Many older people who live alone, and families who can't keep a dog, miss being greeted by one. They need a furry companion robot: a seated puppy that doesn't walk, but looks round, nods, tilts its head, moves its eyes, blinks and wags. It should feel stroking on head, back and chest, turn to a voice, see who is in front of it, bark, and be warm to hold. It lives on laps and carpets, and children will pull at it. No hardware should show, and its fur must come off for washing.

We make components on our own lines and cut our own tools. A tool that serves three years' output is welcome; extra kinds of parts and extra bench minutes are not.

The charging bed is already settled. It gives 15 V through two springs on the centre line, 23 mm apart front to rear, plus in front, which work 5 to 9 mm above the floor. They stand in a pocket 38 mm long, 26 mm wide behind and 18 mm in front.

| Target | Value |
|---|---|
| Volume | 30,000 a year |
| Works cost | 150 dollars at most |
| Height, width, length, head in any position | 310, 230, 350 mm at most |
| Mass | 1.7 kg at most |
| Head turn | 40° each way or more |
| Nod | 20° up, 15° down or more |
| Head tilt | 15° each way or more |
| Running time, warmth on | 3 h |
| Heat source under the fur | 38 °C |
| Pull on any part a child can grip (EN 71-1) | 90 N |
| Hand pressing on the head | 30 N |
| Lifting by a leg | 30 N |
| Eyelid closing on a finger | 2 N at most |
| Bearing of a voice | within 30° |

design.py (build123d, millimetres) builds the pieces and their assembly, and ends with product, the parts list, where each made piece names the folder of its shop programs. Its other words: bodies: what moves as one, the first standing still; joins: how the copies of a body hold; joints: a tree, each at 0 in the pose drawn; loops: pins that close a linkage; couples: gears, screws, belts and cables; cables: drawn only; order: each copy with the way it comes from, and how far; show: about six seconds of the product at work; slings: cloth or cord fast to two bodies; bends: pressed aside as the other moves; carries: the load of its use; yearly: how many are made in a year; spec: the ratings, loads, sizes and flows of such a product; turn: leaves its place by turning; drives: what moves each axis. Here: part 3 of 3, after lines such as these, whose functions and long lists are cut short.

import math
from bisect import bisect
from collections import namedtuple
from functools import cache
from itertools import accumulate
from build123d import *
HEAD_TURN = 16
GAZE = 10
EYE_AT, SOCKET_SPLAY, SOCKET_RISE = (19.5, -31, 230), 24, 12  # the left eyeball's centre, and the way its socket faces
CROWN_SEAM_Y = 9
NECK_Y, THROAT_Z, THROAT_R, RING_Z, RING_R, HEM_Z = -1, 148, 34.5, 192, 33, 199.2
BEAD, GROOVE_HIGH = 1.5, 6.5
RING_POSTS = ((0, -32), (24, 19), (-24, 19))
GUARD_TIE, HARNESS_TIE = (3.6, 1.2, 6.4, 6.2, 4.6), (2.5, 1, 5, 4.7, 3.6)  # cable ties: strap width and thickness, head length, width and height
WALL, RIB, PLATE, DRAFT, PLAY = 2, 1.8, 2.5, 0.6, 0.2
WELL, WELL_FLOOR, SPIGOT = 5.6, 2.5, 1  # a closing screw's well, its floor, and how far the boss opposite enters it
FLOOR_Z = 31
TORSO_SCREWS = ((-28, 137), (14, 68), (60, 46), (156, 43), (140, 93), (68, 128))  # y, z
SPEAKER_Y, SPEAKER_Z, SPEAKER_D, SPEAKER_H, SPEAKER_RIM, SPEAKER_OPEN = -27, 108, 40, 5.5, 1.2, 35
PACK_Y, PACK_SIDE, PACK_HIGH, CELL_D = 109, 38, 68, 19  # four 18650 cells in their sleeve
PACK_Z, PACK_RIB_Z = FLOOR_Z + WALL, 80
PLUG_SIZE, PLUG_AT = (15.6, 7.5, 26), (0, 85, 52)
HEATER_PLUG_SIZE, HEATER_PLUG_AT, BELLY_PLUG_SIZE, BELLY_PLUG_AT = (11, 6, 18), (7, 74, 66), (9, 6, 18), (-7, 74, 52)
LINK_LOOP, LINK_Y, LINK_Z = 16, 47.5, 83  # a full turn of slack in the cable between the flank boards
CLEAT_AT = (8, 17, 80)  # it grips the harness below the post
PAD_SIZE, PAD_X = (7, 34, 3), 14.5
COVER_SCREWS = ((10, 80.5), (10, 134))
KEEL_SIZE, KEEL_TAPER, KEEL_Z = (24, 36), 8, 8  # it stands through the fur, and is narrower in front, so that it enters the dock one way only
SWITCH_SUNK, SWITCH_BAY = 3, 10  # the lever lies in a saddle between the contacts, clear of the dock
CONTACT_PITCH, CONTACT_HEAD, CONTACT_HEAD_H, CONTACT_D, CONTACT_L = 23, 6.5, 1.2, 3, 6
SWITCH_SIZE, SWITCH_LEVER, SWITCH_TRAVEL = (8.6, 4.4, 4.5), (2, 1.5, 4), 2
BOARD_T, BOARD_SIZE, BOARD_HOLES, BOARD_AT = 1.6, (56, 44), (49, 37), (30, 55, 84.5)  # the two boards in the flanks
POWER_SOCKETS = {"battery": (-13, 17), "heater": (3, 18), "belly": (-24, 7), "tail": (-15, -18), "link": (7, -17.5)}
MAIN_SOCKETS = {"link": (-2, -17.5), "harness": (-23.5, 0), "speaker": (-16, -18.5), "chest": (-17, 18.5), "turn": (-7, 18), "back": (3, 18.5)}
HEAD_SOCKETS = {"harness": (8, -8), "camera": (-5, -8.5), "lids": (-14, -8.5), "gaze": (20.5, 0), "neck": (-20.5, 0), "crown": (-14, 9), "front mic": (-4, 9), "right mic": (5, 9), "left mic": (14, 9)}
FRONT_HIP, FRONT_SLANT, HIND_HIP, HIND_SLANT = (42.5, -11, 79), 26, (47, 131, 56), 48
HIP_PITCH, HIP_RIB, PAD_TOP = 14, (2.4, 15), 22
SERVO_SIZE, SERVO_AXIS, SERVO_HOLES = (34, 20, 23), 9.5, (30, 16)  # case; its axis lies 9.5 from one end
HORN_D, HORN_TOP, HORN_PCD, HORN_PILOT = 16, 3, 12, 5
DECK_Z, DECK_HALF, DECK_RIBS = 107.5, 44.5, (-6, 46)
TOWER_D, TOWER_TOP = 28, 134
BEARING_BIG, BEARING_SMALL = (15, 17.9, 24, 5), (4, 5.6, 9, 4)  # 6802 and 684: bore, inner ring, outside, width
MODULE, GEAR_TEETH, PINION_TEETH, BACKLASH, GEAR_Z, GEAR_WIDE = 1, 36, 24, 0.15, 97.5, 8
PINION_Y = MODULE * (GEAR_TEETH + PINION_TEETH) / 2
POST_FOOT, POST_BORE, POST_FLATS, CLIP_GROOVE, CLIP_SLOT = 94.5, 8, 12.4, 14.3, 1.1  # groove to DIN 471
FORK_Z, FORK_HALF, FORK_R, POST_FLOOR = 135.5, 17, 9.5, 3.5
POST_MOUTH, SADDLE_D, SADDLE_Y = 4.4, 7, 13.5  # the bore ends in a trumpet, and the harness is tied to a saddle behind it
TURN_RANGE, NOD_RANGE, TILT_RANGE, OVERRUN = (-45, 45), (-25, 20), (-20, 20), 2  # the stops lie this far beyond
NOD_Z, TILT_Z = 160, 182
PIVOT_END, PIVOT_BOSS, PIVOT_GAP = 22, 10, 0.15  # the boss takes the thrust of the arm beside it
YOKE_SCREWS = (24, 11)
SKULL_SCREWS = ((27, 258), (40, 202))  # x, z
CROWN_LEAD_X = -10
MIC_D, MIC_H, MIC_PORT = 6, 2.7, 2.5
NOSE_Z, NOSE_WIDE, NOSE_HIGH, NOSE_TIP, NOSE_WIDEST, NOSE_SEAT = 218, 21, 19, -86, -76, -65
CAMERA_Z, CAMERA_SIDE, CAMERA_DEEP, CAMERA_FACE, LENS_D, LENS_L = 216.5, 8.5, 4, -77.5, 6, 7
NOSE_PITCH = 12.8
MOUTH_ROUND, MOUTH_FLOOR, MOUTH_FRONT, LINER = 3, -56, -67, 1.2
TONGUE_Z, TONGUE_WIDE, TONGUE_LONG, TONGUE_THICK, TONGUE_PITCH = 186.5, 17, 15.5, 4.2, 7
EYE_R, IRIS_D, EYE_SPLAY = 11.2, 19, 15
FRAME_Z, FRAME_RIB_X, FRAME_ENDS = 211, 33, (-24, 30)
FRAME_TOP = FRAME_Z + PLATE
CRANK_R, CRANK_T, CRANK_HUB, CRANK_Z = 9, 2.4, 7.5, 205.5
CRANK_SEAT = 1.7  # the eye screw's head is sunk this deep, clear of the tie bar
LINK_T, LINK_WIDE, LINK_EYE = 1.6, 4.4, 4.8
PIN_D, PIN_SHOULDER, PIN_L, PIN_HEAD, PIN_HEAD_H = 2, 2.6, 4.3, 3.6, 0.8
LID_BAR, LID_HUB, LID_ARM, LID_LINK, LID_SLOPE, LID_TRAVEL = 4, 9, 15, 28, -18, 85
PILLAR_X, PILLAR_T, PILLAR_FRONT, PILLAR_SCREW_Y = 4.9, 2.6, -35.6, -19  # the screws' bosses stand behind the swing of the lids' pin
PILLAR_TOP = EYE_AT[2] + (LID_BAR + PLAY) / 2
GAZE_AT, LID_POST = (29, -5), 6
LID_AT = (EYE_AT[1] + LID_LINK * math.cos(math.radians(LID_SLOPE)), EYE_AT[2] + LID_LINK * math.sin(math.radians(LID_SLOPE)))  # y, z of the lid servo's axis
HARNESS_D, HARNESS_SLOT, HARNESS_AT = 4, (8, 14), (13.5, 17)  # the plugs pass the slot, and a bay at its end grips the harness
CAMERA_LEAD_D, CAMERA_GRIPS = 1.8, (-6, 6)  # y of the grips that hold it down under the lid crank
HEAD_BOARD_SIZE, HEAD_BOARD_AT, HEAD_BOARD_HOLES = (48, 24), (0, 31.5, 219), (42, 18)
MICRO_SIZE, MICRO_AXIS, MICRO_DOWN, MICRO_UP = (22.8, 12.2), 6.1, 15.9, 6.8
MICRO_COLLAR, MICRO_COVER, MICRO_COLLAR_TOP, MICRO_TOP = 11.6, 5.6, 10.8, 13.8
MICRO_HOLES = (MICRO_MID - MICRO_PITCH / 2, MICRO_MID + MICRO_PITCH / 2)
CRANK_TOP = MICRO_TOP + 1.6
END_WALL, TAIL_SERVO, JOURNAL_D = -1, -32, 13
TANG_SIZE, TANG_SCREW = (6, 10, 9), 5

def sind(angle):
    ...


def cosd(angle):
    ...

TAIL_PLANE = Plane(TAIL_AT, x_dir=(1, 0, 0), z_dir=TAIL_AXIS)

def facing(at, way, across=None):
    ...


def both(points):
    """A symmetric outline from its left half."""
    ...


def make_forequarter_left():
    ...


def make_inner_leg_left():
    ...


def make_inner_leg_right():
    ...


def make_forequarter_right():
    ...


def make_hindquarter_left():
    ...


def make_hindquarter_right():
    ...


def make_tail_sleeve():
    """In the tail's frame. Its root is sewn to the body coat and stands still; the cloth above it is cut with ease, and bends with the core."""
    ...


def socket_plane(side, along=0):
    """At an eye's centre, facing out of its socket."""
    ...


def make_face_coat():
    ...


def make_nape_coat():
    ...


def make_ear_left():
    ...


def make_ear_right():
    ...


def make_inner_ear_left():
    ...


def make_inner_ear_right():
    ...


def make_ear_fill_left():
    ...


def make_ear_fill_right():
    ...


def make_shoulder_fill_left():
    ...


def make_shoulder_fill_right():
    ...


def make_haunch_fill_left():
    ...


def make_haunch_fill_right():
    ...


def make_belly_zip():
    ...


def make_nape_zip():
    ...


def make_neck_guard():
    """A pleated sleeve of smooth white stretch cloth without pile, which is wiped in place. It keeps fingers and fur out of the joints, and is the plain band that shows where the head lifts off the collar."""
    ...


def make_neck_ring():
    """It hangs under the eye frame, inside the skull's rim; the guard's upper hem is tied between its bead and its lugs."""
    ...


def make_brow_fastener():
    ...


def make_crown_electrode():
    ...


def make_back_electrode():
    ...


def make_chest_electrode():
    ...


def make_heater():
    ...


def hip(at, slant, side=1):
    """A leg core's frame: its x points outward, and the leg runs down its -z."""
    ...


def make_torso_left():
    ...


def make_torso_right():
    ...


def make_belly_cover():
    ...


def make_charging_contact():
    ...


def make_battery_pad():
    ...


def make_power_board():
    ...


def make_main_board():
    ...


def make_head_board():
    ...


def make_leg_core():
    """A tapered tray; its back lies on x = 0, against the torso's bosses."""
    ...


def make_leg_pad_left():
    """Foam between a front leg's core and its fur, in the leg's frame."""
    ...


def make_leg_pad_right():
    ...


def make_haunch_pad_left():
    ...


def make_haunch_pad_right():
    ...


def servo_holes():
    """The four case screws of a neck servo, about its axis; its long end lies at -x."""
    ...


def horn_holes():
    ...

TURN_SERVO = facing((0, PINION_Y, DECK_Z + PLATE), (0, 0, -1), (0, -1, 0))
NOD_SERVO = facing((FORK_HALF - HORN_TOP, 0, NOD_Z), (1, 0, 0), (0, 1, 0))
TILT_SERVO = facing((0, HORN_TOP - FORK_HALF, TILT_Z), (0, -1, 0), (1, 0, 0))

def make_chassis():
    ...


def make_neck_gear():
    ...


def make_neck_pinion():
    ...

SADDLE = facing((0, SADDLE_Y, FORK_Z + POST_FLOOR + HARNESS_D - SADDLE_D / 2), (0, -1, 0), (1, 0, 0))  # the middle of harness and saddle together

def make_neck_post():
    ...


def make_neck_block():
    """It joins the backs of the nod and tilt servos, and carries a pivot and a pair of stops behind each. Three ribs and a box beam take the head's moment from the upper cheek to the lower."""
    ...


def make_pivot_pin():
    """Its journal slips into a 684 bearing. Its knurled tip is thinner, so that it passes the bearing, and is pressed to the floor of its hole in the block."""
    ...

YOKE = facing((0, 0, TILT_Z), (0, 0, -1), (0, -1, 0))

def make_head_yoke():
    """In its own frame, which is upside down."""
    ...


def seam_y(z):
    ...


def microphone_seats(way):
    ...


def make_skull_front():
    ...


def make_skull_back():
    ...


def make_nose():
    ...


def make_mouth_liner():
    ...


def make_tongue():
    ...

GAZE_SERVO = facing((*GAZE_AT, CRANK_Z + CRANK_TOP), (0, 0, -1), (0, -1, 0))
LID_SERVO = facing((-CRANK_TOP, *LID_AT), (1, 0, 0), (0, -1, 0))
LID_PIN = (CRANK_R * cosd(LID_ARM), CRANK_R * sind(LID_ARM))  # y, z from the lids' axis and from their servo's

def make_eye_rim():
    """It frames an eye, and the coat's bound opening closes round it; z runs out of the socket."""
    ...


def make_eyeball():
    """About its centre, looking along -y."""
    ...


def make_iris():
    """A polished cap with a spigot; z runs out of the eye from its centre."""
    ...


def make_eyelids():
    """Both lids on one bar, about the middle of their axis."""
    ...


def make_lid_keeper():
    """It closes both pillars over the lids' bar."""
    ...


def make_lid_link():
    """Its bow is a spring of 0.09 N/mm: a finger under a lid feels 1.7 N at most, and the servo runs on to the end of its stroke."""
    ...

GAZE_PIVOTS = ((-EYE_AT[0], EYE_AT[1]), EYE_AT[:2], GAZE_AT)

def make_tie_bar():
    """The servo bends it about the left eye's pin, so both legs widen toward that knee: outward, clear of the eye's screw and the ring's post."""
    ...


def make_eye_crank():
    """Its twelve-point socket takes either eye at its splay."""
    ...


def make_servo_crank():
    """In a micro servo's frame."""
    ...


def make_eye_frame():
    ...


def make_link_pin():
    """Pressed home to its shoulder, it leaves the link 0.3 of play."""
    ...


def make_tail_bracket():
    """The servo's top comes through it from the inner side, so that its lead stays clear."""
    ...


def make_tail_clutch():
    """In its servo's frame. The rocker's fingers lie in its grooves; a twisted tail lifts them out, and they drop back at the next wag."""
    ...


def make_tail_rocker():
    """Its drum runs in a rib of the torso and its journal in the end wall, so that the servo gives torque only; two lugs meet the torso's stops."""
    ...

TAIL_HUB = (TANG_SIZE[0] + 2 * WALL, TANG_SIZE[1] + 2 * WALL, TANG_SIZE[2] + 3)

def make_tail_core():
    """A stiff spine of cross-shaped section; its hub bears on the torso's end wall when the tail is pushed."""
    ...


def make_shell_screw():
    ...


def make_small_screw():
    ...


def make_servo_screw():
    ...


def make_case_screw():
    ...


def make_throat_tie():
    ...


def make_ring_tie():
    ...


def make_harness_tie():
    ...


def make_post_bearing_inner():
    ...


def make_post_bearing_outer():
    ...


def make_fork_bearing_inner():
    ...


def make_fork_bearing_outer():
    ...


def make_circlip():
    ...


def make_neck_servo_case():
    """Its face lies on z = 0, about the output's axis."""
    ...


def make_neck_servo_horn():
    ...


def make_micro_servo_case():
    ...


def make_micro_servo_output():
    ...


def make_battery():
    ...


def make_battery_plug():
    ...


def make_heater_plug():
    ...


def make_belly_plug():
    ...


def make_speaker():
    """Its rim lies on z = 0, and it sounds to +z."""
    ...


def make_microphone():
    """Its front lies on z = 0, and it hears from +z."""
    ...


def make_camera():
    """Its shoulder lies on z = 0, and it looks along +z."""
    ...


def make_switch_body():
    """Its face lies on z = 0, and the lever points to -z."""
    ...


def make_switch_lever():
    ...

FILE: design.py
# ================================================================ Places
HEAD = Rot(0, 0, HEAD_TURN)
PINION = Pos(0, PINION_Y) * Rot(0, 0, -HEAD_TURN * GEAR_TEETH / PINION_TEETH)
TAIL = TAIL_PLANE.location
TURN_HORN = PINION * Pos(0, -PINION_Y) * TURN_SERVO.location
FLANKS = [facing((side * BOARD_AT[0], *BOARD_AT[1:]), (-side, 0, 0), (0, -side, 0)).location for side in (1, -1)]  # power board, main board
HEAD_BOARD = HEAD * Pos(*HEAD_BOARD_AT)
LEG_CORES = [hip(*leg, side).location for leg in ((FRONT_HIP, FRONT_SLANT), (HIND_HIP, HIND_SLANT)) for side in (1, -1)]
NECK_SERVOS = [TURN_SERVO.location, HEAD * NOD_SERVO.location, HEAD * TILT_SERVO.location]
MICRO_SERVOS = [HEAD * GAZE_SERVO.location, HEAD * LID_SERVO.location, TAIL * Pos(0, 0, TAIL_SERVO)]
MICRO_OUTPUTS = [at * Rot(0, 0, turn) for at, turn in zip(MICRO_SERVOS, (-GAZE, 180 + LID_ARM, 0))]
FORK_BEARINGS = [HEAD * servo.offset(HORN_TOP - FORK_HALF - PIVOT_END).location for servo in (NOD_SERVO, TILT_SERVO)]
PIVOT_PINS = [at * Pos(0, 0, -PLAY) for at in FORK_BEARINGS]
POST_BEARINGS = [Pos(0, 0, DECK_Z), Pos(0, 0, TOWER_TOP - BEARING_BIG[3])]
EYES = [HEAD * Pos(side * EYE_AT[0], *EYE_AT[1:]) * Rot(0, 0, GAZE + side * EYE_SPLAY) for side in (1, -1)]
GAZE_CRANKS = [HEAD * Pos(x, y, CRANK_Z) * Rot(0, 0, GAZE - 90) for x, y in (GAZE_PIVOTS[1], GAZE_PIVOTS[0], GAZE_AT)]  # left eye, right eye, servo
TIE_BAR = HEAD * Pos(CRANK_R * sind(GAZE), -CRANK_R * cosd(GAZE), CRANK_Z - PLAY - LINK_T)
LID_PINS = [HEAD * facing((PIN_L - CRANK_T, y + LID_PIN[0], z + LID_PIN[1]), (-1, 0, 0)).location for y, z in (EYE_AT[1:], LID_AT)]
LID_LINK_AT = HEAD * facing((PLAY, EYE_AT[1] + LID_PIN[0], EYE_AT[2] + LID_PIN[1]), (1, 0, 0), (0, cosd(LID_SLOPE), sind(LID_SLOPE))).location
LINK_PINS = [at * Pos(CRANK_R, 0, CRANK_T - PIN_L) for at in GAZE_CRANKS] + LID_PINS
MICROPHONES = [HEAD * seat.location for way in (-1, 1) for seat in microphone_seats(way)]
CAMERA = HEAD * facing((0, CAMERA_FACE, CAMERA_Z), (0, -1, 0), (1, 0, 0)).location
SPEAKER = facing((0, SPEAKER_Y, SPEAKER_Z), (0, -1, 0), (1, 0, 0)).location
CONTACTS = [Pos(0, PACK_Y + k * CONTACT_PITCH / 2, KEEL_Z) for k in (-1, 1)]
SWITCH = Pos(0, PACK_Y, KEEL_Z + WALL + SWITCH_SUNK)
SWITCH_PINS = SWITCH.position.Z + SWITCH_SIZE[2] + 3.2
NECK_RING = HEAD * Pos(0, NECK_Y)
THROAT_TIE = Pos(0, NECK_Y, THROAT_Z + GROOVE_HIGH / 2 + PLAY)
RING_TIE = NECK_RING * Pos(0, 0, HEM_Z - (GUARD_TIE[0] + PLAY) / 2) * Rot(0, 0, 180)
OVER = Rot(180, 0, 0)


def corners(size):
    return [(i * size[0] / 2, k * size[1] / 2) for i in (-1, 1) for k in (-1, 1)]


def behind(x, y, z):
    return HEAD * facing((x, y, z), (0, 1, 0)).location


TORSO_SCREW = [facing((SPIGOT + WELL_FLOOR, y, z), (1, 0, 0)).location for y, z in TORSO_SCREWS]
SKULL_SCREW = [behind(x, seam_y(z) + SPIGOT + WELL_FLOOR, z) for x, z in both(SKULL_SCREWS)]
LEG_SCREW = [at * facing((PLATE, k * HIP_PITCH / 2, 0), (1, 0, 0)).location for at in LEG_CORES for k in (-1, 1)]
YOKE_SCREW = [HEAD * YOKE.location * Pos(x, y, TILT_Z - FRAME_Z + 0.3 + PLATE) for x, y in corners(YOKE_SCREWS)]
BOARD_SCREW = [at * Pos(x, y, BOARD_T) for at, holes in zip([*FLANKS, HEAD_BOARD], (BOARD_HOLES, BOARD_HOLES, HEAD_BOARD_HOLES)) for x, y in corners(holes)]
COVER_SCREW = [Pos(x, y, FLOOR_Z - WALL) * OVER for x, y in both(COVER_SCREWS)]
EAR_SCREW = [at * Pos(x, 0) * OVER for at in MICRO_SERVOS for x in MICRO_HOLES]
KEEPER_SCREW = [HEAD * Pos(k * PILLAR_X, PILLAR_SCREW_Y, PILLAR_TOP + LINK_T) for k in (-1, 1)]
FACE_SCREW = [behind(k * pitch / 2, y, z) for pitch, y, z in ((NOSE_PITCH, NOSE_SEAT + WALL, CAMERA_Z), (TONGUE_PITCH, MOUTH_FLOOR + 1.6, TONGUE_Z)) for k in (-1, 1)]
TAIL_SCREW = TAIL * facing((TAIL_HUB[0] / 2, 0, TANG_SCREW), (1, 0, 0)).location

CASE_SCREW = [at * (Pos(x, y, -SERVO_SIZE[2] - PLATE) * OVER if n else Pos(x, y, PLATE)) for n, at in enumerate(NECK_SERVOS) for x, y in servo_holes()]
HORN_SCREW = [at * Pos(x, y, HORN_TOP + PLATE) for at in (TURN_HORN, *NECK_SERVOS[1:]) for x, y in horn_holes()]
EYE_SCREW = [at * Pos(0, 0, CRANK_SEAT) * OVER for at in GAZE_CRANKS[:2]]
CRANK_SCREW = [at * Pos(0, 0, CRANK_TOP) for at in MICRO_OUTPUTS]
RING_SCREW = [HEAD * Pos(x, y, FRAME_TOP) for x, y in RING_POSTS]

if __name__ == "__main__":
    shell_screw, small_screw, servo_screw = make_shell_screw(), make_small_screw(), make_servo_screw()
    leg_core, battery_pad, contact, link_pin = make_leg_core(), make_battery_pad(), make_charging_contact(), make_link_pin()
    eyeball, iris, eye_rim, eye_crank, servo_crank = make_eyeball(), make_iris(), make_eye_rim(), make_eye_crank(), make_servo_crank()
    neck_case, neck_horn, micro_case, micro_output = make_neck_servo_case(), make_neck_servo_horn(), make_micro_servo_case(), make_micro_servo_output()
    post_inner, post_outer, fork_inner, fork_outer = make_post_bearing_inner(), make_post_bearing_outer(), make_fork_bearing_inner(), make_fork_bearing_outer()
    pivot_pin, case_screw, microphone = make_pivot_pin(), make_case_screw(), make_microphone()
    assembly = Compound(children=[
        Location() * make_torso_right(),  # Torso shell right-1
        Location() * make_torso_left(),  # Torso shell left-1
        Location() * make_belly_cover(),  # Belly cover-1
        *[at * contact for at in CONTACTS],  # Charging contact
        SWITCH * make_switch_body(),  # Power switch-1
        SWITCH * make_switch_lever(),  # Power switch lever-1
        Pos(0, PACK_Y, PACK_Z) * make_battery(),  # Battery-1
        Pos(*PLUG_AT) * make_battery_plug(),  # Battery plug-1
        Pos(*HEATER_PLUG_AT) * make_heater_plug(),  # Heater plug-1
        Pos(*BELLY_PLUG_AT) * make_belly_plug(),  # Belly plug-1
        *[Pos(k * PAD_X, PACK_Y, FLOOR_Z) * battery_pad for k in (-1, 1)],  # Battery pad
        FLANKS[0] * make_power_board(),  # Power board-1
        FLANKS[1] * make_main_board(),  # Main board-1
        SPEAKER * make_speaker(),  # Speaker-1
        Location() * make_heater(),  # Heater-1
        Location() * make_back_electrode(),  # Back electrode-1
        Location() * make_chest_electrode(),  # Chest electrode-1
        *[at * leg_core for at in LEG_CORES],  # Leg core
        LEG_CORES[0] * make_leg_pad_left(),  # Leg pad left-1
        Pos(-2 * FRONT_HIP[0], 0) * LEG_CORES[0] * make_leg_pad_right(),  # Leg pad right-1
        Location() * make_haunch_pad_left(),  # Haunch pad left-1
        Location() * make_haunch_pad_right(),  # Haunch pad right-1
        Location() * make_forequarter_left(),  # Forequarter coat left-1
        Location() * make_forequarter_right(),  # Forequarter coat right-1
        Location() * make_hindquarter_left(),  # Hindquarter coat left-1
        Location() * make_hindquarter_right(),  # Hindquarter coat right-1
        Location() * make_inner_leg_left(),  # Inner leg coat left-1
        Location() * make_inner_leg_right(),  # Inner leg coat right-1
        Location() * make_shoulder_fill_left(),  # Shoulder fill left-1
        Location() * make_shoulder_fill_right(),  # Shoulder fill right-1
        Location() * make_haunch_fill_left(),  # Haunch fill left-1
        Location() * make_haunch_fill_right(),  # Haunch fill right-1
        Location() * make_belly_zip(),  # Belly zip-1
        Pos(0, NECK_Y) * make_neck_guard(),  # Neck guard-1
        NECK_RING * make_neck_ring(),  # Neck ring-1
        THROAT_TIE * make_throat_tie(),  # Throat tie-1
        RING_TIE * make_ring_tie(),  # Ring tie-1
        HEAD * SADDLE.location * make_harness_tie(),  # Harness tie-1
        Location() * make_chassis(),  # Chassis-1
        *[at * post_outer for at in POST_BEARINGS],  # Post bearing outer
        *[at * post_inner for at in POST_BEARINGS],  # Post bearing inner
        HEAD * make_neck_post(),  # Neck post-1
        HEAD * make_neck_gear(),  # Neck gear-1
        HEAD * Pos(0, 0, GEAR_Z - 1.02) * Rot(0, 0, 180) * make_circlip(),  # Circlip-1
        PINION * make_neck_pinion(),  # Neck pinion-1
        *[at * neck_case for at in NECK_SERVOS],  # Neck servo
        *[at * neck_horn for at in (TURN_HORN, *NECK_SERVOS[1:])],  # Neck servo horn
        HEAD * make_neck_block(),  # Neck block-1
        *[at * fork_outer for at in FORK_BEARINGS],  # Fork bearing outer
        *[at * fork_inner for at in FORK_BEARINGS],  # Fork bearing inner
        *[at * pivot_pin for at in PIVOT_PINS],  # Pivot pin
        HEAD * YOKE.location * make_head_yoke(),  # Head yoke-1
        HEAD * make_eye_frame(),  # Eye frame-1
        *[at * micro_case for at in MICRO_SERVOS],  # Micro servo
        *[at * micro_output for at in MICRO_OUTPUTS],  # Micro servo output
        *[at * servo_crank for at in MICRO_OUTPUTS[:2]],  # Servo crank
        *[at * eyeball for at in EYES],  # Eyeball
        *[at * Rot(90, 0, 0) * iris for at in EYES],  # Iris
        *[at * eye_crank for at in GAZE_CRANKS[:2]],  # Eye crank
        TIE_BAR * make_tie_bar(),  # Tie bar-1
        HEAD * Pos(0, *EYE_AT[1:]) * make_eyelids(),  # Eyelids-1
        HEAD * make_lid_keeper(),  # Lid keeper-1
        LID_LINK_AT * make_lid_link(),  # Lid link-1
        *[at * link_pin for at in LINK_PINS],  # Link pin
        HEAD_BOARD * make_head_board(),  # Head board-1
        HEAD * make_skull_front(),  # Skull front-1
        HEAD * make_skull_back(),  # Skull back-1
        *[at * microphone for at in MICROPHONES],  # Microphone
        CAMERA * make_camera(),  # Camera-1
        HEAD * make_nose(),  # Nose-1
        HEAD * make_mouth_liner(),  # Mouth liner-1
        HEAD * make_tongue(),  # Tongue-1
        *[HEAD * socket_plane(side).location * eye_rim for side in (1, -1)],  # Eye rim
        HEAD * make_crown_electrode(),  # Crown electrode-1
        HEAD * make_face_coat(),  # Face coat-1
        HEAD * make_nape_coat(),  # Nape coat-1
        HEAD * make_ear_left(),  # Ear left-1
        HEAD * make_ear_right(),  # Ear right-1
        HEAD * make_inner_ear_left(),  # Inner ear left-1
        HEAD * make_inner_ear_right(),  # Inner ear right-1
        HEAD * make_ear_fill_left(),  # Ear fill left-1
        HEAD * make_ear_fill_right(),  # Ear fill right-1
        HEAD * make_nape_zip(),  # Nape zip-1
        HEAD * make_brow_fastener(),  # Brow fastener-1
        TAIL * make_tail_bracket(),  # Tail bracket-1
        MICRO_OUTPUTS[2] * make_tail_clutch(),  # Tail clutch-1
        TAIL * make_tail_rocker(),  # Tail rocker-1
        TAIL * make_tail_core(),  # Tail core-1
        TAIL * make_tail_sleeve(),  # Tail sleeve-1
        *[at * shell_screw for at in TORSO_SCREW],  # Torso screw
        *[at * shell_screw for at in SKULL_SCREW],  # Skull screw
        *[at * shell_screw for at in LEG_SCREW],  # Leg screw
        *[at * shell_screw for at in YOKE_SCREW],  # Yoke screw
        *[at * small_screw for at in BOARD_SCREW],  # Board screw
        *[at * small_screw for at in COVER_SCREW],  # Cover screw
        *[at * small_screw for at in EAR_SCREW],  # Servo screw
        *[at * small_screw for at in KEEPER_SCREW],  # Keeper screw
        *[at * small_screw for at in RING_SCREW],  # Ring screw
        *[at * small_screw for at in FACE_SCREW],  # Face screw
        TAIL_SCREW * small_screw,  # Tail screw-1
        *[at * small_screw for at in EYE_SCREW],  # Eye screw
        *[at * case_screw for at in CASE_SCREW],  # Case screw
        *[at * servo_screw for at in HORN_SCREW],  # Horn screw
        *[at * servo_screw for at in CRANK_SCREW],  # Crank screw
    ])


# ================================================================ Product
def spot(place, x=0, y=0, z=0):
    return [round(v, 9) for v in (place * Pos(x, y, z)).position]


def way(place, x=0, y=0, z=1):
    return [round(v, 12) for v in (place * Pos(x, y, z)).position - place.position]


def copies(name, *numbers):
    return [f"{name}-{n}" for n in numbers]


def made(name, material, finish, **more):
    return {name: {"folder": name.lower().replace(" ", "_"), "material": material, "finish": finish, **more}}


def bought(name, unit, material, finish, grams, **more):
    return {name: {"bought": unit, "material": material, "finish": finish, "grams": grams, **more}}


def tapped(x, y, z0, z1):
    return {"male": False, "d": 2, "pitch": 0.4, "from": [x, y, z0], "to": [x, y, z1]}


def hinge(name, on, moves, place, axis, travel=None):
    return {"name": name, "type": "hinge", "on": on, "moves": moves, "at": spot(place), "axis": axis, **({"range": travel} if travel else {})}


def put(names, towards, travel):
    return {"put": [names] if isinstance(names, str) else names, "from": towards, "travel": travel}


def in_place(name, how):
    return {"put": [name], "in_place": how}


def group(name, *steps):
    return {"group": name, "steps": list(steps)}


def first(name):
    return {"put": [name]}


def lead(d, colours, *stops):
    """A core of diameter d for each colour, bundled through stops of (body, point); they run smoothly from each to the next."""
    points, colours = [Vector(at) for _, at in stops], colours.split()
    steps = [(b - a).normalized() for a, b in zip(points, points[1:])]
    ways = [(a + b).normalized() for a, b in zip(steps[:1] + steps, steps + steps[-1:])]
    sides = list(accumulate(ways, lambda side, w: (side - w * side.dot(w)).normalized(), initial=Plane((0, 0, 0), z_dir=ways[0]).x_dir))[1:]
    radius = d / 2 / sind(180 / len(colours)) if colours[1:] else 0
    beside = lambda side, w, k: (side * cosd(360 * k / len(colours)) + w.cross(side) * sind(360 * k / len(colours))) * radius
    return [{"d": d, "finish": colour + " plastic", "through": [[body, [round(v, 2) for v in p + beside(side, w, k)], [round(v, 3) for v in w]] for (body, _), p, w, side in zip(stops, points, ways, sides)]}
            for k, colour in enumerate(colours)]


def on(body, *points, place=Location()):
    return [(body, spot(place, *p)) for p in points]


def in_torso(*points):
    return on("torso", *points)


def in_head(*points):
    return on("head", *points, place=HEAD)


def plug(name):
    """A cable's last stretch, down into the socket of that name."""
    board, socket = name.split(" ", 1)
    body, place, sockets = {"power": ("torso", FLANKS[0], POWER_SOCKETS), "main": ("torso", FLANKS[1], MAIN_SOCKETS), "head": ("head", HEAD_BOARD, HEAD_SOCKETS)}[board]
    return on(body, (*sockets[socket], BOARD_T + 6), (*sockets[socket], BOARD_T + 0.5), place=place)


def belly_pin(k):
    return in_torso((BELLY_PLUG_AT[0] + 2.5 * k, *BELLY_PLUG_AT[1:]))


UP, DOWN, LEFT, RIGHT, FRONT, BACK = [0, 0, 1], [0, 0, -1], [1, 0, 0], [-1, 0, 0], [0, -1, 0], [0, 1, 0]
HEAD_LEFT, HEAD_RIGHT, HEAD_FRONT, HEAD_BACK = (way(HEAD, *v) for v in (LEFT, RIGHT, FRONT, BACK))
FUR_WHITE, SHELL_WHITE = "#f4f6fa fabric", "white plastic"
NECK_SERVO = "bus servo 20 x 34 x 26, 7.4 V, 1.2 N m, metal gears 288:1, torque limit, magnetic encoder"
MICRO_SERVO = "hobby servo micro 13 g, metal gears, 0.18 N m"
MICRO_CORES, BUS_CORES, PACK_CORES, HEATER_CORES = "brown red orange", "black red white", "red red white black black", "red black yellow yellow"
SLIDE_SWITCH = "miniature slide switch for leads, 12 V 0.1 A"
FILL = "hollow polyester fibre fill, washable, 0.03 g/cm3"
BODY_COATS = ["Forequarter coat left-1", "Forequarter coat right-1", "Hindquarter coat left-1", "Hindquarter coat right-1", "Inner leg coat left-1", "Inner leg coat right-1"]
BODY_FILLS = ["Shoulder fill left-1", "Shoulder fill right-1", "Haunch fill left-1", "Haunch fill right-1"]
HANDS = ("left", "right")

product = {
    "name": "Plush puppy companion robot",
    "yearly": 30000,
    "pieces": {
        **{k: v for name in ("Forequarter coat", "Hindquarter coat", "Inner leg coat", "Ear", "Inner ear") for hand in HANDS for k, v in made(f"{name} {hand}", "fabric", FUR_WHITE).items()},
        **{k: v for name in ("Face coat", "Nape coat", "Tail sleeve") for k, v in made(name, "fabric", FUR_WHITE).items()},
        **made("Neck guard", "fabric", "white fabric"),  # smooth, without pile
        **{k: v for name, grams in (("Shoulder", 1.3), ("Haunch", 1.6), ("Ear", 1.5)) for hand in HANDS for k, v in bought(f"{name} fill {hand}", FILL, "polyester wadding, a nonwoven fabric", "white fabric", grams).items()},
        **bought("Belly zip", "concealed coil zip no. 3, closed end, 260 long", "polyester fabric and coil", "white fabric", 3),
        **bought("Nape zip", "concealed coil zip no. 3, closed end, 90 long", "polyester fabric and coil", "white fabric", 1.2),
        **bought("Brow fastener", "hook-and-loop tape 13 x 13, the hook side self-adhesive", "nylon fabric", "white fabric", 0.15),
        **{k: v for name in ("Throat tie", "Ring tie") for k, v in bought(name, "cable tie 3.6 x 300, nylon, 180 N", "pa66", "white plastic", 1.38, flexible=True).items()},
        **bought("Harness tie", "cable tie 2.5 x 100, nylon, 80 N", "pa66", "white plastic", 0.2, flexible=True),
        **{k: v for name in ("Crown electrode", "Back electrode", "Chest electrode") for k, v in made(name, "fabric", "#b87850 fabric").items()},  # copper-plated cloth
        **made("Torso shell left", "ABS V0", SHELL_WHITE), **made("Torso shell right", "ABS V0", SHELL_WHITE), **made("Belly cover", "ABS V0", SHELL_WHITE),
        **made("Skull front", "ABS", SHELL_WHITE), **made("Skull back", "ABS", SHELL_WHITE),
        **made("Leg core", "PP", SHELL_WHITE), **made("Neck ring", "ABS", SHELL_WHITE),
        **{k: v for name in ("Leg pad left", "Leg pad right", "Haunch pad left", "Haunch pad right") for k, v in made(name, "foam", "#eee8d0 foam").items()},
        **made("Battery pad", "foam", "black foam"), **made("Charging contact", "brass C260", "gold"),
        **made("Chassis", "PC-ABS", "dark grey plastic"), **made("Eye frame", "PC-ABS", "light grey plastic"), **made("Tail bracket", "PC-ABS", "dark grey plastic"),
        **made("Neck post", "PA6-GF30", "black plastic"), **made("Neck block", "PA6-GF30", "black plastic"), **made("Head yoke", "PA6-GF30", "black plastic"),
        **made("Neck gear", "acetal (POM)", "white plastic"), **made("Neck pinion", "PA6", "#e8e0c8 plastic"),
        **made("Eyeball", "ABS", "#dfe3e8 plastic"), **made("Iris", "PC", "#1c0e0e plastic"), **made("Eye rim", "ABS", "#e4e9ee plastic"), **made("Eyelids", "acetal (POM)", "#b9bec6 plastic"),
        **{k: v for name in ("Eye crank", "Servo crank", "Tie bar", "Lid link", "Lid keeper", "Tail rocker") for k, v in made(name, "acetal (POM)", "white plastic").items()},
        **made("Link pin", "cold-heading steel C10C", "nickel"), **made("Pivot pin", "cold-heading steel C10C", "nickel"), **made("Tail clutch", "PA6", "#e8e0c8 plastic"),
        **made("Nose", "ABS", "#101014 plastic"), **made("Mouth liner", "TPE", "#101014 rubber"), **made("Tongue", "PVC", "#b05a72 plastic"), **made("Tail core", "PP", SHELL_WHITE),
        **made("Power board", "FR4", "green"), **made("Main board", "FR4", "green"), **made("Head board", "FR4", "green"),
        **bought("Neck servo", NECK_SERVO, "pa6, glass-filled", "black plastic", 21),
        **bought("Neck servo horn", NECK_SERVO, "aluminium", "aluminium", 2, threads=[tapped(x, y, HORN_TOP, 0.3) for x, y in horn_holes()]),
        **bought("Micro servo", MICRO_SERVO, "pa6, glass-filled", "black plastic", 12.7),
        **bought("Micro servo output", MICRO_SERVO, "brass", "brass", 0.69, threads=[tapped(0, 0, MICRO_TOP, MICRO_TOP - 4)]),
        **bought("Battery", "lithium-ion battery pack 2S2P 18650, 7.2 V 35 Wh, with protection board and thermistor", "lithium-ion cells in pvc", "#2858b0 plastic", 200),
        **bought("Heater", "flexible silicone heating mat 7.2 V 5 W, self-adhesive, with thermistor, 45 C thermostat and 72 C thermal fuse", "silicone", "#c85a32 rubber", 4),
        **bought("Speaker", "small loudspeaker 40 x 5.5, 4 ohm, 2 W", "zinc steel", "zinc steel", 11),
        **bought("Microphone", "electret microphone 6 mm for leads, -42 dB", "aluminium", "aluminium", 0.25),
        **bought("Camera", "camera module 8.5 x 8.5, 2 MP, USB, 5 V 0.5 W", "plastic and glass", "black plastic", 1),
        **bought("Power switch", SLIDE_SWITCH, "zinc steel", "zinc steel", 0.37), **bought("Power switch lever", SLIDE_SWITCH, "pom", "black plastic", 0.04),
        **bought("Circlip", "shaft circlip DIN 471 15 x 1, groove 14.3 x 1.1", "spring steel", "blackened spring steel", 0.72, flexible=True),
        "Post bearing outer": {"bought": "BEARING 6802"}, "Post bearing inner": {"bought": "BEARING 6802"},
        "Fork bearing outer": {"bought": "BEARING 684"}, "Fork bearing inner": {"bought": "BEARING 684"},
        "Case screw": {"bought": "TAPPING 2x7"},
        **{k: v for name, ways, grams in (("Battery", 5, 2), ("Heater", 4, 1.2), ("Belly", 3, 1))
           for k, v in bought(f"{name} plug", f"wire-to-wire plug and socket, {ways}-way, 2.5 pitch, latching, 3 A a pin", "pa66 and tinned brass", "black plastic", grams).items()},
        **{name + " screw": {"bought": "TAPPING 2.6x8"} for name in ("Torso", "Skull", "Leg", "Yoke")},
        **{name + " screw": {"bought": "TAPPING 2x8"} for name in ("Board", "Cover", "Servo", "Keeper", "Ring", "Face", "Tail", "Eye")},
        **{name + " screw": {"bought": "ISO7045 M2x5"} for name in ("Horn", "Crank")},  # with a locking patch
    },
    "bodies": {
        "torso": ["Torso shell right-1"],
        "switch lever": ["Power switch lever-1"],
        "pinion": ["Neck pinion-1", "Neck servo horn-1", *copies("Horn screw", 1, 2, 3, 4)],
        "neck": ["Neck post-1", "Neck gear-1", "Circlip-1", *copies("Post bearing inner", 1, 2), "Fork bearing outer-1", "Neck servo horn-2", *copies("Horn screw", 5, 6, 7, 8), "Harness tie-1"],
        "block": ["Neck block-1", *copies("Neck servo", 2, 3), *copies("Case screw", *range(5, 13)), *copies("Pivot pin", 1, 2), *copies("Fork bearing inner", 1, 2)],
        "head": ["Head yoke-1", "Fork bearing outer-2", "Neck servo horn-3", *copies("Horn screw", 9, 10, 11, 12), *copies("Yoke screw", 1, 2, 3, 4), "Eye frame-1", *copies("Micro servo", 1, 2),
                 *copies("Servo screw", 1, 2, 3, 4), "Lid keeper-1", *copies("Keeper screw", 1, 2), "Head board-1", *copies("Board screw", 9, 10, 11, 12), "Skull front-1", "Skull back-1",
                 *copies("Skull screw", 1, 2, 3, 4), *copies("Microphone", 1, 2, 3), "Camera-1", "Nose-1", "Mouth liner-1", "Tongue-1", *copies("Face screw", 1, 2, 3, 4), *copies("Eye rim", 1, 2),
                 "Neck ring-1", *copies("Ring screw", 1, 2, 3), "Ring tie-1", "Crown electrode-1", "Face coat-1", "Nape coat-1", "Nape zip-1", "Brow fastener-1",
                 *[f"{name} {hand}-1" for name in ("Ear", "Inner ear", "Ear fill") for hand in HANDS]],
        "gaze crank": ["Micro servo output-1", "Servo crank-1", "Crank screw-1", "Link pin-3"],
        "tie bar": ["Tie bar-1"],
        "left eye": ["Eyeball-1", "Iris-1", "Eye crank-1", "Eye screw-1", "Link pin-1"],
        "right eye": ["Eyeball-2", "Iris-2", "Eye crank-2", "Eye screw-2", "Link pin-2"],
        "lid crank": ["Micro servo output-2", "Servo crank-2", "Crank screw-2", "Link pin-5"],
        "lid link": ["Lid link-1"],
        "lids": ["Eyelids-1", "Link pin-4"],
        "tail": ["Micro servo output-3", "Tail clutch-1", "Crank screw-3", "Tail rocker-1", "Tail core-1", "Tail screw-1"],
    },
    "joins": [
        *[[f"Charging contact-{n}", "Belly cover-1", "press"] for n in (1, 2)],  # knurled
        *[[f"Battery pad-{n}", "Belly cover-1", "glue"] for n in (1, 2)], ["Power switch-1", "Belly cover-1", "glue"], ["Speaker-1", "Torso shell right-1", "glue"],
        ["Heater-1", "Torso shell left-1", "glue"], ["Crown electrode-1", "Skull front-1", "glue"],  # on one half only, so that the shells still part
        *[[name, "Torso shell right-1", "glue"] for name in ("Back electrode-1", "Chest electrode-1")],  # on the half that carries their board
        *[[pad + "-1", f"Leg core-{n}", "press"] for n, pad in enumerate(("Leg pad left", "Leg pad right", "Haunch pad left", "Haunch pad right"), 1)],
        # Body coat and head coat are each one sewn suit with its fill and its zip. Nothing else holds them, so that they come off to be washed.
        *[[BODY_COATS[a], BODY_COATS[b], "sew"] for a, b in ((0, 1), (0, 2), (1, 3), (2, 3), (0, 4), (1, 5))],
        *[["Belly zip-1", panel, "sew"] for panel in BODY_COATS[:4]],
        *[["Tail sleeve-1", panel, "sew"] for panel in BODY_COATS[2:4]], ["Tail sleeve-1", "Tail core-1", "press"],  # it is stretched over the core's ribs
        ["Face coat-1", "Nape coat-1", "sew"], ["Nape zip-1", "Nape coat-1", "sew"], ["Brow fastener-1", "Face coat-1", "sew"], ["Brow fastener-1", "Skull front-1", "glue"],  # loop side, hook side
        *[[f"Ear {hand}-1", other, "sew"] for hand in HANDS for other in ("Face coat-1", f"Inner ear {hand}-1")],
        *[[name, "Neck guard-1", "tie"] for name in ("Throat tie-1", "Ring tie-1")], ["Harness tie-1", "Neck post-1", "tie"],
        *[[f"Pivot pin-{n}", "Neck block-1", "press"] for n in (1, 2)],  # knurled
        *[[f"Post bearing outer-{n}", "Chassis-1", "press"] for n in (1, 2)], ["Fork bearing outer-1", "Neck post-1", "press"], ["Fork bearing outer-2", "Head yoke-1", "press"],  # each is also shut in between shoulders
        *[[f"Link pin-{n}", crank, "press"] for n, crank in enumerate(("Eye crank-1", "Eye crank-2", "Servo crank-1", "Eyelids-1", "Servo crank-2"), 1)],  # knurled
        *[[f"Iris-{n}", f"Eyeball-{n}", "glue"] for n in (1, 2)], *[[f"Eye rim-{n}", "Skull front-1", "glue"] for n in (1, 2)],  # solvent cement
        ["Microphone-1", "Skull front-1", "glue"], *[[f"Microphone-{n}", "Skull back-1", "glue"] for n in (2, 3)], ["Camera-1", "Nose-1", "glue"],
    ],
    "joints": [
        hinge("turn", "torso", "neck", Pos(0, 0, TOWER_TOP), UP, [end - HEAD_TURN for end in TURN_RANGE]),
        hinge("pinion", "torso", "pinion", TURN_HORN, UP),
        hinge("nod", "neck", "block", Pos(0, 0, NOD_Z), HEAD_LEFT, list(NOD_RANGE)),
        hinge("tilt", "block", "head", Pos(0, 0, TILT_Z), HEAD_BACK, list(TILT_RANGE)),
        hinge("gaze", "head", "gaze crank", GAZE_CRANKS[2], UP, [-20 - GAZE, 20 - GAZE]),
        hinge("tie bar", "gaze crank", "tie bar", LINK_PINS[2], UP),
        hinge("left eye", "head", "left eye", EYES[0], UP),
        hinge("right eye", "head", "right eye", EYES[1], UP),
        hinge("blink", "head", "lid crank", MICRO_OUTPUTS[1] * Pos(0, 0, CRANK_TOP), HEAD_LEFT, [0, LID_TRAVEL]),
        hinge("lid link", "lid crank", "lid link", LID_PINS[1], HEAD_LEFT),
        hinge("lids", "head", "lids", HEAD * Pos(0, *EYE_AT[1:]), HEAD_LEFT),
        hinge("wag", "torso", "tail", TAIL, way(TAIL), [-30, 30]),
        {"name": "switch", "type": "slide", "on": "torso", "moves": "switch lever", "at": spot(SWITCH), "axis": LEFT, "range": [0, SWITCH_TRAVEL]},
    ],
    "loops": [
        {"between": ["tie bar", "left eye"], "at": spot(LINK_PINS[0]), "axis": UP},
        {"between": ["tie bar", "right eye"], "at": spot(LINK_PINS[1]), "axis": UP},
        {"between": ["lid link", "lids"], "at": spot(LID_PINS[0]), "axis": HEAD_LEFT},
    ],
    "slings": [["Neck guard-1", "torso", "head"], ["Tail sleeve-1", "torso", "tail"]],
    "bends": [["Belly zip-1", "Neck ring-1"]],  # at the end of a nod the head presses the fur collar aside, with the zip's end
    "couples": [{"follows": "pinion", "drive": "turn", "ratio": -GEAR_TEETH / PINION_TEETH, "between": ["Neck pinion-1", "Neck gear-1"]}],
    "drives": [
        {"joint": "turn", "by": ["Neck servo-1", "Neck servo horn-1"], "rated": 0.55, "peak": 1.6, "speed": 90},
        {"joint": "nod", "by": ["Neck servo-2", "Neck servo horn-2"], "rated": 0.4, "peak": 1.2, "speed": 70},
        {"joint": "tilt", "by": ["Neck servo-3", "Neck servo horn-3"], "rated": 0.4, "peak": 1.2, "speed": 70},
        {"joint": "gaze", "by": ["Micro servo-1", "Micro servo output-1"], "rated": 0.06, "peak": 0.18, "speed": 200},
        {"joint": "blink", "by": ["Micro servo-2", "Micro servo output-2"], "rated": 0.06, "peak": 0.18, "speed": 400},
        {"joint": "wag", "by": ["Micro servo-3", "Micro servo output-3"], "rated": 0.08, "peak": 0.18, "speed": 470},
    ],
    # Rails. Battery, 7.2 V: through a 6.3 A fuse and a MOSFET, which the belly switch holds on; it is the stop for every rail.
    #   The dock's 15 V reaches the power board's 2 A charger through the two belly contacts, a resettable fuse, a surge clamp and a diode, so they are dead off the dock.
    #     The pack's thermistor guards the charge. The processor is told of dock, charge and fault, and rests motors and heater on the dock.
    #   Motor rail, 7.2 V 3.6 A peak, through a MOSFET that the processor must hold on and a 4 A fuse: the three neck servos, 1.2 A each, with their drivers
    #     and encoders inside, on one serial bus (turn cable from the main board; harness, head board and neck cables for tilt and nod).
    #   5 V 3 A, from the power board's converter, which stops below 6.3 V: amplifier and speaker (main board); through a 0.5 A fuse, head board and camera (USB through the harness).
    #   Servo rail, 5 V 2.4 A peak, switched with the motor rail, through a 2.5 A fuse: three micro servos, 0.8 A each (tail cable from the power board; gaze and lid cables
    #     from the head board). Each returns through a shunt of its own, and is let go when it stalls.
    #   3.3 V, from a regulator on the main board and one on the head board: processors, motion sensor, three microphones, three touch electrodes.
    #   Heater, 7.2 V 0.7 A: a MOSFET and a 1.5 A fuse on the power board; its thermistor returns in the heater cable, and thermostat and thermal fuse lie in the mat.
    #   The link between the flank boards has sixteen cores in a sleeve. The harness through the neck has twelve, of fine strands in FEP: motor rail on two, ground on three
    #     and servo rail on one of AWG 24, the rest of AWG 30. Neck servo leads are AWG 24.
    "cables": [
        *lead(1.4, PACK_CORES, *in_torso((0, PACK_Y - PACK_SIDE / 2, 96), (0, 85.5, 92), (*PLUG_AT[:2], PLUG_AT[2] + PLUG_SIZE[2]))),  # the plugs come out through the battery's window
        *lead(1.4, PACK_CORES, *in_torso(PLUG_AT, (1, 84.5, 47), (6, 82, 43.5), (13, 80, 48), (16, 78, 62), (16, 74, 80), (13, 70, 92), (16, 68, 100)), *plug("power battery")),
        # The belly cover's leads have a loop, so that it swings clear of the window.
        *lead(1.2, "red", *in_torso((0, PACK_Y - CONTACT_PITCH / 2, KEEL_Z + CONTACT_L), (0, 97.5, 26), (-1, 94.5, 31.6), (-1, 89.5, 32.2), (-1.5, 87, 36), (-2, 82.5, 41.5), (-4, 76, 44)), *belly_pin(1)),
        *lead(1.2, "black", *in_torso((0, PACK_Y + CONTACT_PITCH / 2, KEEL_Z + CONTACT_L), (-1, 119, 25), (-3, 108, 29), (-3.5, 95, 32), (-3.5, 89.5, 32.2), (-4, 87, 36), (-4.5, 82.5, 41.5), (-6.5, 76, 44)), *belly_pin(0)),
        *lead(0.9, "white", *in_torso((-2, PACK_Y, SWITCH_PINS), (-2.5, 107.5, 25), (-5, 101, 29.5), (-5.5, 94, 31.8), (-6, 90, 32), (-6.5, 87, 36), (-7, 82.5, 41.5), (-9, 76, 44)), *belly_pin(-1)),
        *lead(0.9, "black", *in_torso((0, PACK_Y, SWITCH_PINS), (0.5, 110, 25), (1, 114, 27), (1, 118.5, 23), (0.5, PACK_Y + CONTACT_PITCH / 2, KEEL_Z + CONTACT_L))),
        *lead(1.1, "red black white", *in_torso((*BELLY_PLUG_AT[:2], BELLY_PLUG_AT[2] + BELLY_PLUG_SIZE[2]), (-7, 74, 78), (-7, 75, 92), (-6, 75, 106), (1, 77, 114), (9, 79, 108), (11, 79, 98), (16, 79, 92)), *plug("power belly")),
        *lead(1.1, HEATER_CORES, *in_torso((0, 97.7, 126.1), (0, 94, 120), (-5, 85, 114), (-13, 80, 101), (-16, 79, 84), (-16.5, 76, 68), (-15, 68, 58), (-6, 65, 55), (3, 67, 54), (7, 73, 58), HEATER_PLUG_AT)),
        *lead(1.1, HEATER_CORES, *in_torso((*HEATER_PLUG_AT[:2], HEATER_PLUG_AT[2] + HEATER_PLUG_SIZE[2]), (6.5, 73.5, 92), (1, 70, 99), (-8, 68, 93), (-9, 65, 78), (0, 63, 69), (8, 63, 78), (9, 62, 94), (12, 57, 102), (17, 53, 102.5)), *plug("power heater")),
        *lead(4.5, "grey", *plug("power link")[::-1], *in_torso(*[(-LINK_LOOP * sind(a), LINK_Y + a / 60, LINK_Z - LINK_LOOP * cosd(a)) for a in range(0, 361, 45)]), *plug("main link")),
        *lead(0.8, MICRO_CORES, *on("torso", (MICRO_AXIS, 0, 4 - MICRO_DOWN), (14, 0, 4 - MICRO_DOWN), place=MICRO_SERVOS[2]),
             *in_torso((23, 132, 57), (27, 118, 50), (28, 100, 48), (28, 92, 58), (27, 101, 70), (25, 113, 67), (23, 112, 56), (22, 98, 53), (20, 84, 55), (17, 72, 57), (16, 68, 63)), *plug("power tail")),
        *lead(1.1, BUS_CORES, *on("torso", (SERVO_AXIS - SERVO_SIZE[0] + 2.5, 0, -SERVO_SIZE[2] / 2), place=NECK_SERVOS[0]), *in_torso((0, 58, 120), (-3, 63, 112), (-10, 60, 104), (-17, 50, 102.5)), *plug("main turn")),
        *lead(1, "blue black", *on("torso", (0, -12.4, -4.3), place=SPEAKER), *in_torso((-3, -16, 92), (-12, 10, 89), (-17, 22, 87), (-17, 31, 72)), *plug("main speaker")),
        *lead(1, "green", *in_torso((-0.8, -17.4, 66.8), (-0.8, -13.5, 72.6), (-10, 3, 84), (-19, 28, 94), (-18.5, 36, 101)), *plug("main chest")),
        *lead(1, "green", *in_torso((-0.8, 122.2, 111.3), (-0.8, 119, 106), (-1, 108, 104.5), (-10, 90, 106), (-18, 66, 105)), *plug("main back")),

        # The harness is gripped at the torso's cleat, the post's saddle and the eye frame: it twists in the post's bore, and bends in the free loop behind the block, which lies in an S and opens as the head bows.
        *lead(HARNESS_D, "black", *plug("main harness")[::-1], *in_torso((-12, 27, 82), (-CLEAT_AT[0], *CLEAT_AT[1:]), (-4, 5, 83)),
             *on("neck", (0, 0, POST_FOOT), (0, -1.9, 115), (0, -1.9, 125), (0, -1.5, 132.3), (0, 1.6, 137.7), (0, 7, 140.8), (0, SADDLE_Y + 1.5, FORK_Z + POST_FLOOR + HARNESS_D / 2), (-4.5, 24, 145.5), (-8, 27.5, 158), place=HEAD),
             *on("block", (-2.5, 28, 167.5), (10, 27, 171.5), (19.5, 19.5, 178.5), place=HEAD), *in_head((20.5, 16.5, 189.5), (15.5, 19.5, 201), (*HARNESS_AT, FRAME_Z + 1), (14, 14.3, 220.5), (15, 7.3, 226), (15, 0.2, 231.5), (15, -2.5, 240), (13, 1.3, 249), (11, 10.5, 253), (9, 19.7, 249), (8, 23.5, 240)), *plug("head harness")),
        *lead(1.1, BUS_CORES, *plug("head neck")[::-1], *in_head((-15, 29, 235), (-1, 22, 239), (8, 12, 230), (HARNESS_AT[0] - 1, 4, FRAME_Z + 1), (8, 2, 204), (-18, 2, 203.5)),
             *on("block", (-27.5, 0, 194), (-27.5, -2.5, 186.5), (SERVO_AXIS - SERVO_SIZE[0] + 2.5, -2.5, TILT_Z + 2), place=HEAD)),
        *lead(1.1, BUS_CORES, *on("block", (SERVO_AXIS - SERVO_SIZE[0] + 2.5, -2.5, TILT_Z - 2), (-27, -4, 179), (-28, -11, 175), (-20, -22, 167), (-9, -29, 161.5), (-1, -30, NOD_Z), (2.5, -26, NOD_Z), (2.5, SERVO_AXIS - SERVO_SIZE[0] + 2.5, NOD_Z), place=HEAD)),
        *lead(0.8, MICRO_CORES, *on("head", (MICRO_AXIS - 1, 0, 4 - MICRO_DOWN), (MICRO_AXIS + 2, 0, 4 - MICRO_DOWN), place=MICRO_SERVOS[0]), *in_head((27, -16, 239), (24, -10, 244), (20, 20, 238)), *plug("head gaze")),
        *lead(0.8, MICRO_CORES, *on("head", (MICRO_AXIS - 1, 0, 4 - MICRO_DOWN), (MICRO_AXIS + 2, 0, 4 - MICRO_DOWN), place=MICRO_SERVOS[1]), *in_head((-27, -15.5, 231), (-25, -9, 237), (-16, 17, 236)), *plug("head lids")),
        *lead(CAMERA_LEAD_D, "black", *on("head", (0, 0, -CAMERA_DEEP), place=CAMERA),  # four cores in a jacket
             *in_head((0, -60, CAMERA_Z), (0, -32, 217), (0, -14, 214.6), *[(0, y, FRAME_TOP + CAMERA_LEAD_D / 2 + PLAY) for y in CAMERA_GRIPS], (-0.5, 11, 216.5), (-2.5, 13, 222), (-4.5, 11, 230), (-5, 12.8, 234.5), (-5, 17, 236.3), (-5, 21.3, 234.5), (-5, 23, 230)), *plug("head camera")),
        *lead(0.7, "white black", *on("head", (0, 0, -MIC_H), (-1, 0, -6), place=MICROPHONES[0]), *in_head((-8, -19, 250), (-9, 10, 250), (-5, 36, 238)), *plug("head front mic")),
        *lead(0.7, "white black", *plug("head right mic")[::-1], *in_head((6, 39, 244), (7, 31, 257), (-2, 20, 264), (-15, 15, 259), (-25, 19, 247), (-27, 32, 237)), *on("head", (0, 0, -6), (0, 0, -MIC_H), place=MICROPHONES[1])),
        *lead(0.7, "white black", *on("head", (0, 0, -MIC_H), (0, 0, -6), place=MICROPHONES[2]), *in_head((29, 33, 234), (36, 21, 239), (31, 11, 247), (20, 13, 255), (15, 26, 257), (14, 37, 246)), *plug("head left mic")),
        *lead(1, "green", *in_head((CROWN_LEAD_X, CROWN_SEAM_Y - 0.8, 273), (CROWN_LEAD_X, CROWN_SEAM_Y - 0.8, 265), (-13, 32, 245)), *plug("head crown")),
    ],
    # Link, tail and microphone leads are long enough to be plugged with the halves lying side by side. Heater and belly cover are plugged at the battery's window.
    # The harness gets its upper plug housing once it is threaded through the post. Link pins are pressed on the bench, each over an anvil.
    # The guard is slipped over the neck before the eye unit goes on, and lies folded down until the tilt joint is screwed.
    "order": [
        group("power flank", first("Torso shell left-1"), put("Power board-1", RIGHT, 50), put(copies("Board screw", 1, 2, 3, 4), RIGHT, 50)),
        group("block", first("Neck block-1"), put(["Neck servo-2", "Neck servo horn-2"], HEAD_LEFT, 35), put(copies("Case screw", 5, 6, 7, 8), HEAD_RIGHT, 25),
              put(["Neck servo-3", "Neck servo horn-3"], HEAD_FRONT, 40), put(copies("Case screw", 9, 10, 11, 12), HEAD_BACK, 15)),
        group("neck drive", first("Chassis-1"), put(["Post bearing outer-1", "Post bearing inner-1"], DOWN, 12), put(["Post bearing outer-2", "Post bearing inner-2"], UP, 12),
              put(["Neck servo-1", "Neck servo horn-1"], UP, 35), put(copies("Case screw", 1, 2, 3, 4), DOWN, 12),
              put("Neck post-1", UP, 45), put(["Fork bearing outer-1", "Fork bearing inner-1"], HEAD_RIGHT, 12), put("Neck gear-1", DOWN, 16), put("Circlip-1", DOWN, 8),
              put("Neck pinion-1", DOWN, 16), put(copies("Horn screw", 1, 2, 3, 4), DOWN, 16), in_place("Harness tie-1", "tied"),
              put(["@block"], UP, 30), put(copies("Horn screw", 5, 6, 7, 8), HEAD_LEFT, 40), put("Pivot pin-1", HEAD_RIGHT, 40)),
        group("tail drive", first("Tail bracket-1"), put(["Micro servo-3", "Micro servo output-3"], way(TAIL, *DOWN), 20), put(copies("Servo screw", 5, 6), way(TAIL, *DOWN), 25),
              put("Tail clutch-1", way(TAIL), 10), put("Crank screw-3", way(TAIL), 10), put("Tail rocker-1", way(TAIL), 10)),
        group("belly", first("Belly cover-1"), put(copies("Charging contact", 1, 2), DOWN, 12), put(["Power switch-1", "Power switch lever-1"], UP, 30), put(copies("Battery pad", 1, 2), UP, 10)),
        *[group(f"eye {n}", first(f"Eyeball-{n}"), put(f"Iris-{n}", way(EYES[n - 1], *FRONT), 12)) for n in (1, 2)],
        group("gaze linkage", first("Tie bar-1"), put([*copies("Eye crank", 1, 2), "Servo crank-1"], UP, 10), put(copies("Link pin", 1, 2, 3), DOWN, 10)),
        group("lids", first("Lid link-1"), put(["Eyelids-1"], HEAD_FRONT, 30), put("Link pin-4", HEAD_LEFT, 8), put("Servo crank-2", HEAD_RIGHT, 10), put("Link pin-5", HEAD_LEFT, 10),
              put(["Micro servo-2", "Micro servo output-2"], HEAD_RIGHT, 10), put("Crank screw-2", HEAD_LEFT, 10)),
        group("eye unit", first("Eye frame-1"), put("Head yoke-1", DOWN, 10), put(copies("Yoke screw", 1, 2, 3, 4), DOWN, 50), put(["Fork bearing outer-2", "Fork bearing inner-2"], HEAD_BACK, 12),
              put(["@eye 1"], UP, 30), put(["@eye 2"], UP, 30), put(["Micro servo-1", "Micro servo output-1"], UP, 35), put(copies("Servo screw", 1, 2), UP, 30),
              put(["@gaze linkage"], DOWN, 45), put([*copies("Eye screw", 1, 2), "Crank screw-1"], DOWN, 15), put("Neck ring-1", DOWN, 45), put(copies("Ring screw", 1, 2, 3), UP, 35),
              put(["@lids"], UP, 30), put(copies("Servo screw", 3, 4), HEAD_RIGHT, 35), put("Lid keeper-1", UP, 30), put(copies("Keeper screw", 1, 2), UP, 25),
              put("Head board-1", UP, 30), put(copies("Board screw", 9, 10, 11, 12), UP, 30)),
        group("nose", first("Nose-1"), put("Camera-1", HEAD_BACK, 25)),
        group("face", first("Skull front-1"), put("Microphone-1", HEAD_BACK, 45), put(["@nose"], HEAD_FRONT, 15), put(copies("Face screw", 1, 2), HEAD_BACK, 85),
              put("Mouth liner-1", HEAD_FRONT, 15), put("Tongue-1", HEAD_FRONT, 15), put(copies("Face screw", 3, 4), HEAD_BACK, 75),
              *[put(f"Eye rim-{n}", way(HEAD * socket_plane(side).location), 45) for n, side in ((1, 1), (2, -1))], put("Crown electrode-1", UP, 30)),
        group("back of head", first("Skull back-1"), put(copies("Microphone", 2, 3), HEAD_FRONT, 60)),
        group("body coat", first(BODY_COATS[0]), put(BODY_COATS[4], RIGHT, 40), put(BODY_FILLS[0], RIGHT, 70), put(BODY_COATS[2], BACK, 20), put(BODY_FILLS[2], RIGHT, 70), put("Belly zip-1", RIGHT, 10),
              put([BODY_COATS[5], BODY_FILLS[1], BODY_FILLS[3]], RIGHT, 70), put(BODY_COATS[1], RIGHT, 70), put(BODY_COATS[3], RIGHT, 70), put("Tail sleeve-1", way(TAIL), 20)),
        group("head coat", first("Face coat-1"), put("Brow fastener-1", HEAD_BACK, 60), put("Nape coat-1", HEAD_BACK, 20), put("Nape zip-1", HEAD_BACK, 20),
              *[put(f"{name} {hand}-1", outward, 50) for hand, outward in zip(HANDS, (HEAD_LEFT, HEAD_RIGHT)) for name in ("Inner ear", "Ear fill", "Ear")]),
        first("Torso shell right-1"), put("Main board-1", LEFT, 50), put(copies("Board screw", 5, 6, 7, 8), LEFT, 50), put("Back electrode-1", UP, 30), put("Chest electrode-1", FRONT, 30),
        put(["@neck drive"], LEFT, 60), put(["@tail drive"], LEFT, 45), put("Speaker-1", LEFT, 30), put(["@power flank"], LEFT, 60), put(copies("Torso screw", *range(1, 7)), LEFT, 60),
        put("Heater-1", UP, 30), {"put": ["Heater plug-1"], "path": [[0, 0, -14], [0, 35, 0], [0, 0, -70]]}, {"put": ["Belly plug-1"], "path": [[0, 35, 0], [0, 0, -70]]},
        {"put": ["Battery plug-1"], "path": [[0, 20, 0], [0, 0, -70]]}, put("Battery-1", DOWN, 80), put(["@belly"], DOWN, 15), put(copies("Cover screw", 1, 2, 3, 4), DOWN, 25),
        put(copies("Leg core", 1, 3), LEFT, 25), put(copies("Leg core", 2, 4), RIGHT, 25), put(copies("Leg screw", 1, 2, 5, 6), LEFT, 25), put(copies("Leg screw", 3, 4, 7, 8), RIGHT, 25),
        put(["@eye unit"], UP, 30), put(copies("Horn screw", 9, 10, 11, 12), HEAD_FRONT, 40), put("Pivot pin-2", HEAD_BACK, 40),
        in_place("Neck guard-1", "tied"), in_place("Throat tie-1", "tied"), in_place("Ring tie-1", "tied"),
        put(["@face"], HEAD_FRONT, 70), put(["@back of head"], HEAD_BACK, 70), put(copies("Skull screw", 1, 2, 3, 4), HEAD_BACK, 65),
        put("Tail core-1", way(TAIL), 20), put("Tail screw-1", LEFT, 20),
        put(["Leg pad left-1", "Leg pad right-1"], way(LEG_CORES[0], *DOWN), 50), put("Haunch pad left-1", LEFT, 20), put("Haunch pad right-1", RIGHT, 20),
        in_place("@body coat", "opened"), in_place("@head coat", "opened"),  # each is pulled on with its zip open
    ],
    "show": [
        {"move": {"turn": 25, "gaze": 10, "wag": 30}, "seconds": 0.5},
        {"move": {"tilt": 18, "nod": -12, "wag": -30}, "seconds": 0.5},
        {"move": {"blink": LID_TRAVEL, "wag": 30}, "seconds": 0.35},
        {"move": {"blink": 0, "wag": -30}, "seconds": 0.35},
        {"move": {"turn": -10, "tilt": 0, "gaze": -28, "wag": 30}, "seconds": 0.65},
        {"move": {"turn": -45, "tilt": -18, "wag": -30}, "seconds": 0.65},
        {"move": {"nod": 12, "blink": LID_TRAVEL, "wag": 30}, "seconds": 0.6},
        {"move": {"nod": -22, "blink": 0, "tilt": 0, "wag": -30}, "seconds": 0.8},
        {"move": {"turn": 0, "gaze": 0, "nod": 0, "wag": 30}, "seconds": 0.8},
        {"move": {"wag": -30}, "seconds": 0.25},
        {"move": {"wag": 30}, "seconds": 0.25},
        {"move": {"wag": 0}, "seconds": 0.25},
    ],
    "carries": [{"on": ["Skull back-1"], "newtons": 30}],  # a hand on its head; where that overcomes the nod servo, the head gives way to its stop
    "spec": {
        "size": [None, None, 280], "volts": 7.2, "run_hours": 3, "hot": {"Heater-1": 38},
        "grams": 1500,
        "loads": [{"on": "Nose-1", "newtons": 90, "way": HEAD_FRONT}, {"on": "Leg core-1", "newtons": 30, "way": way(LEG_CORES[0], *DOWN)}],  # a child's pull, and being lifted by a leg
    },
}
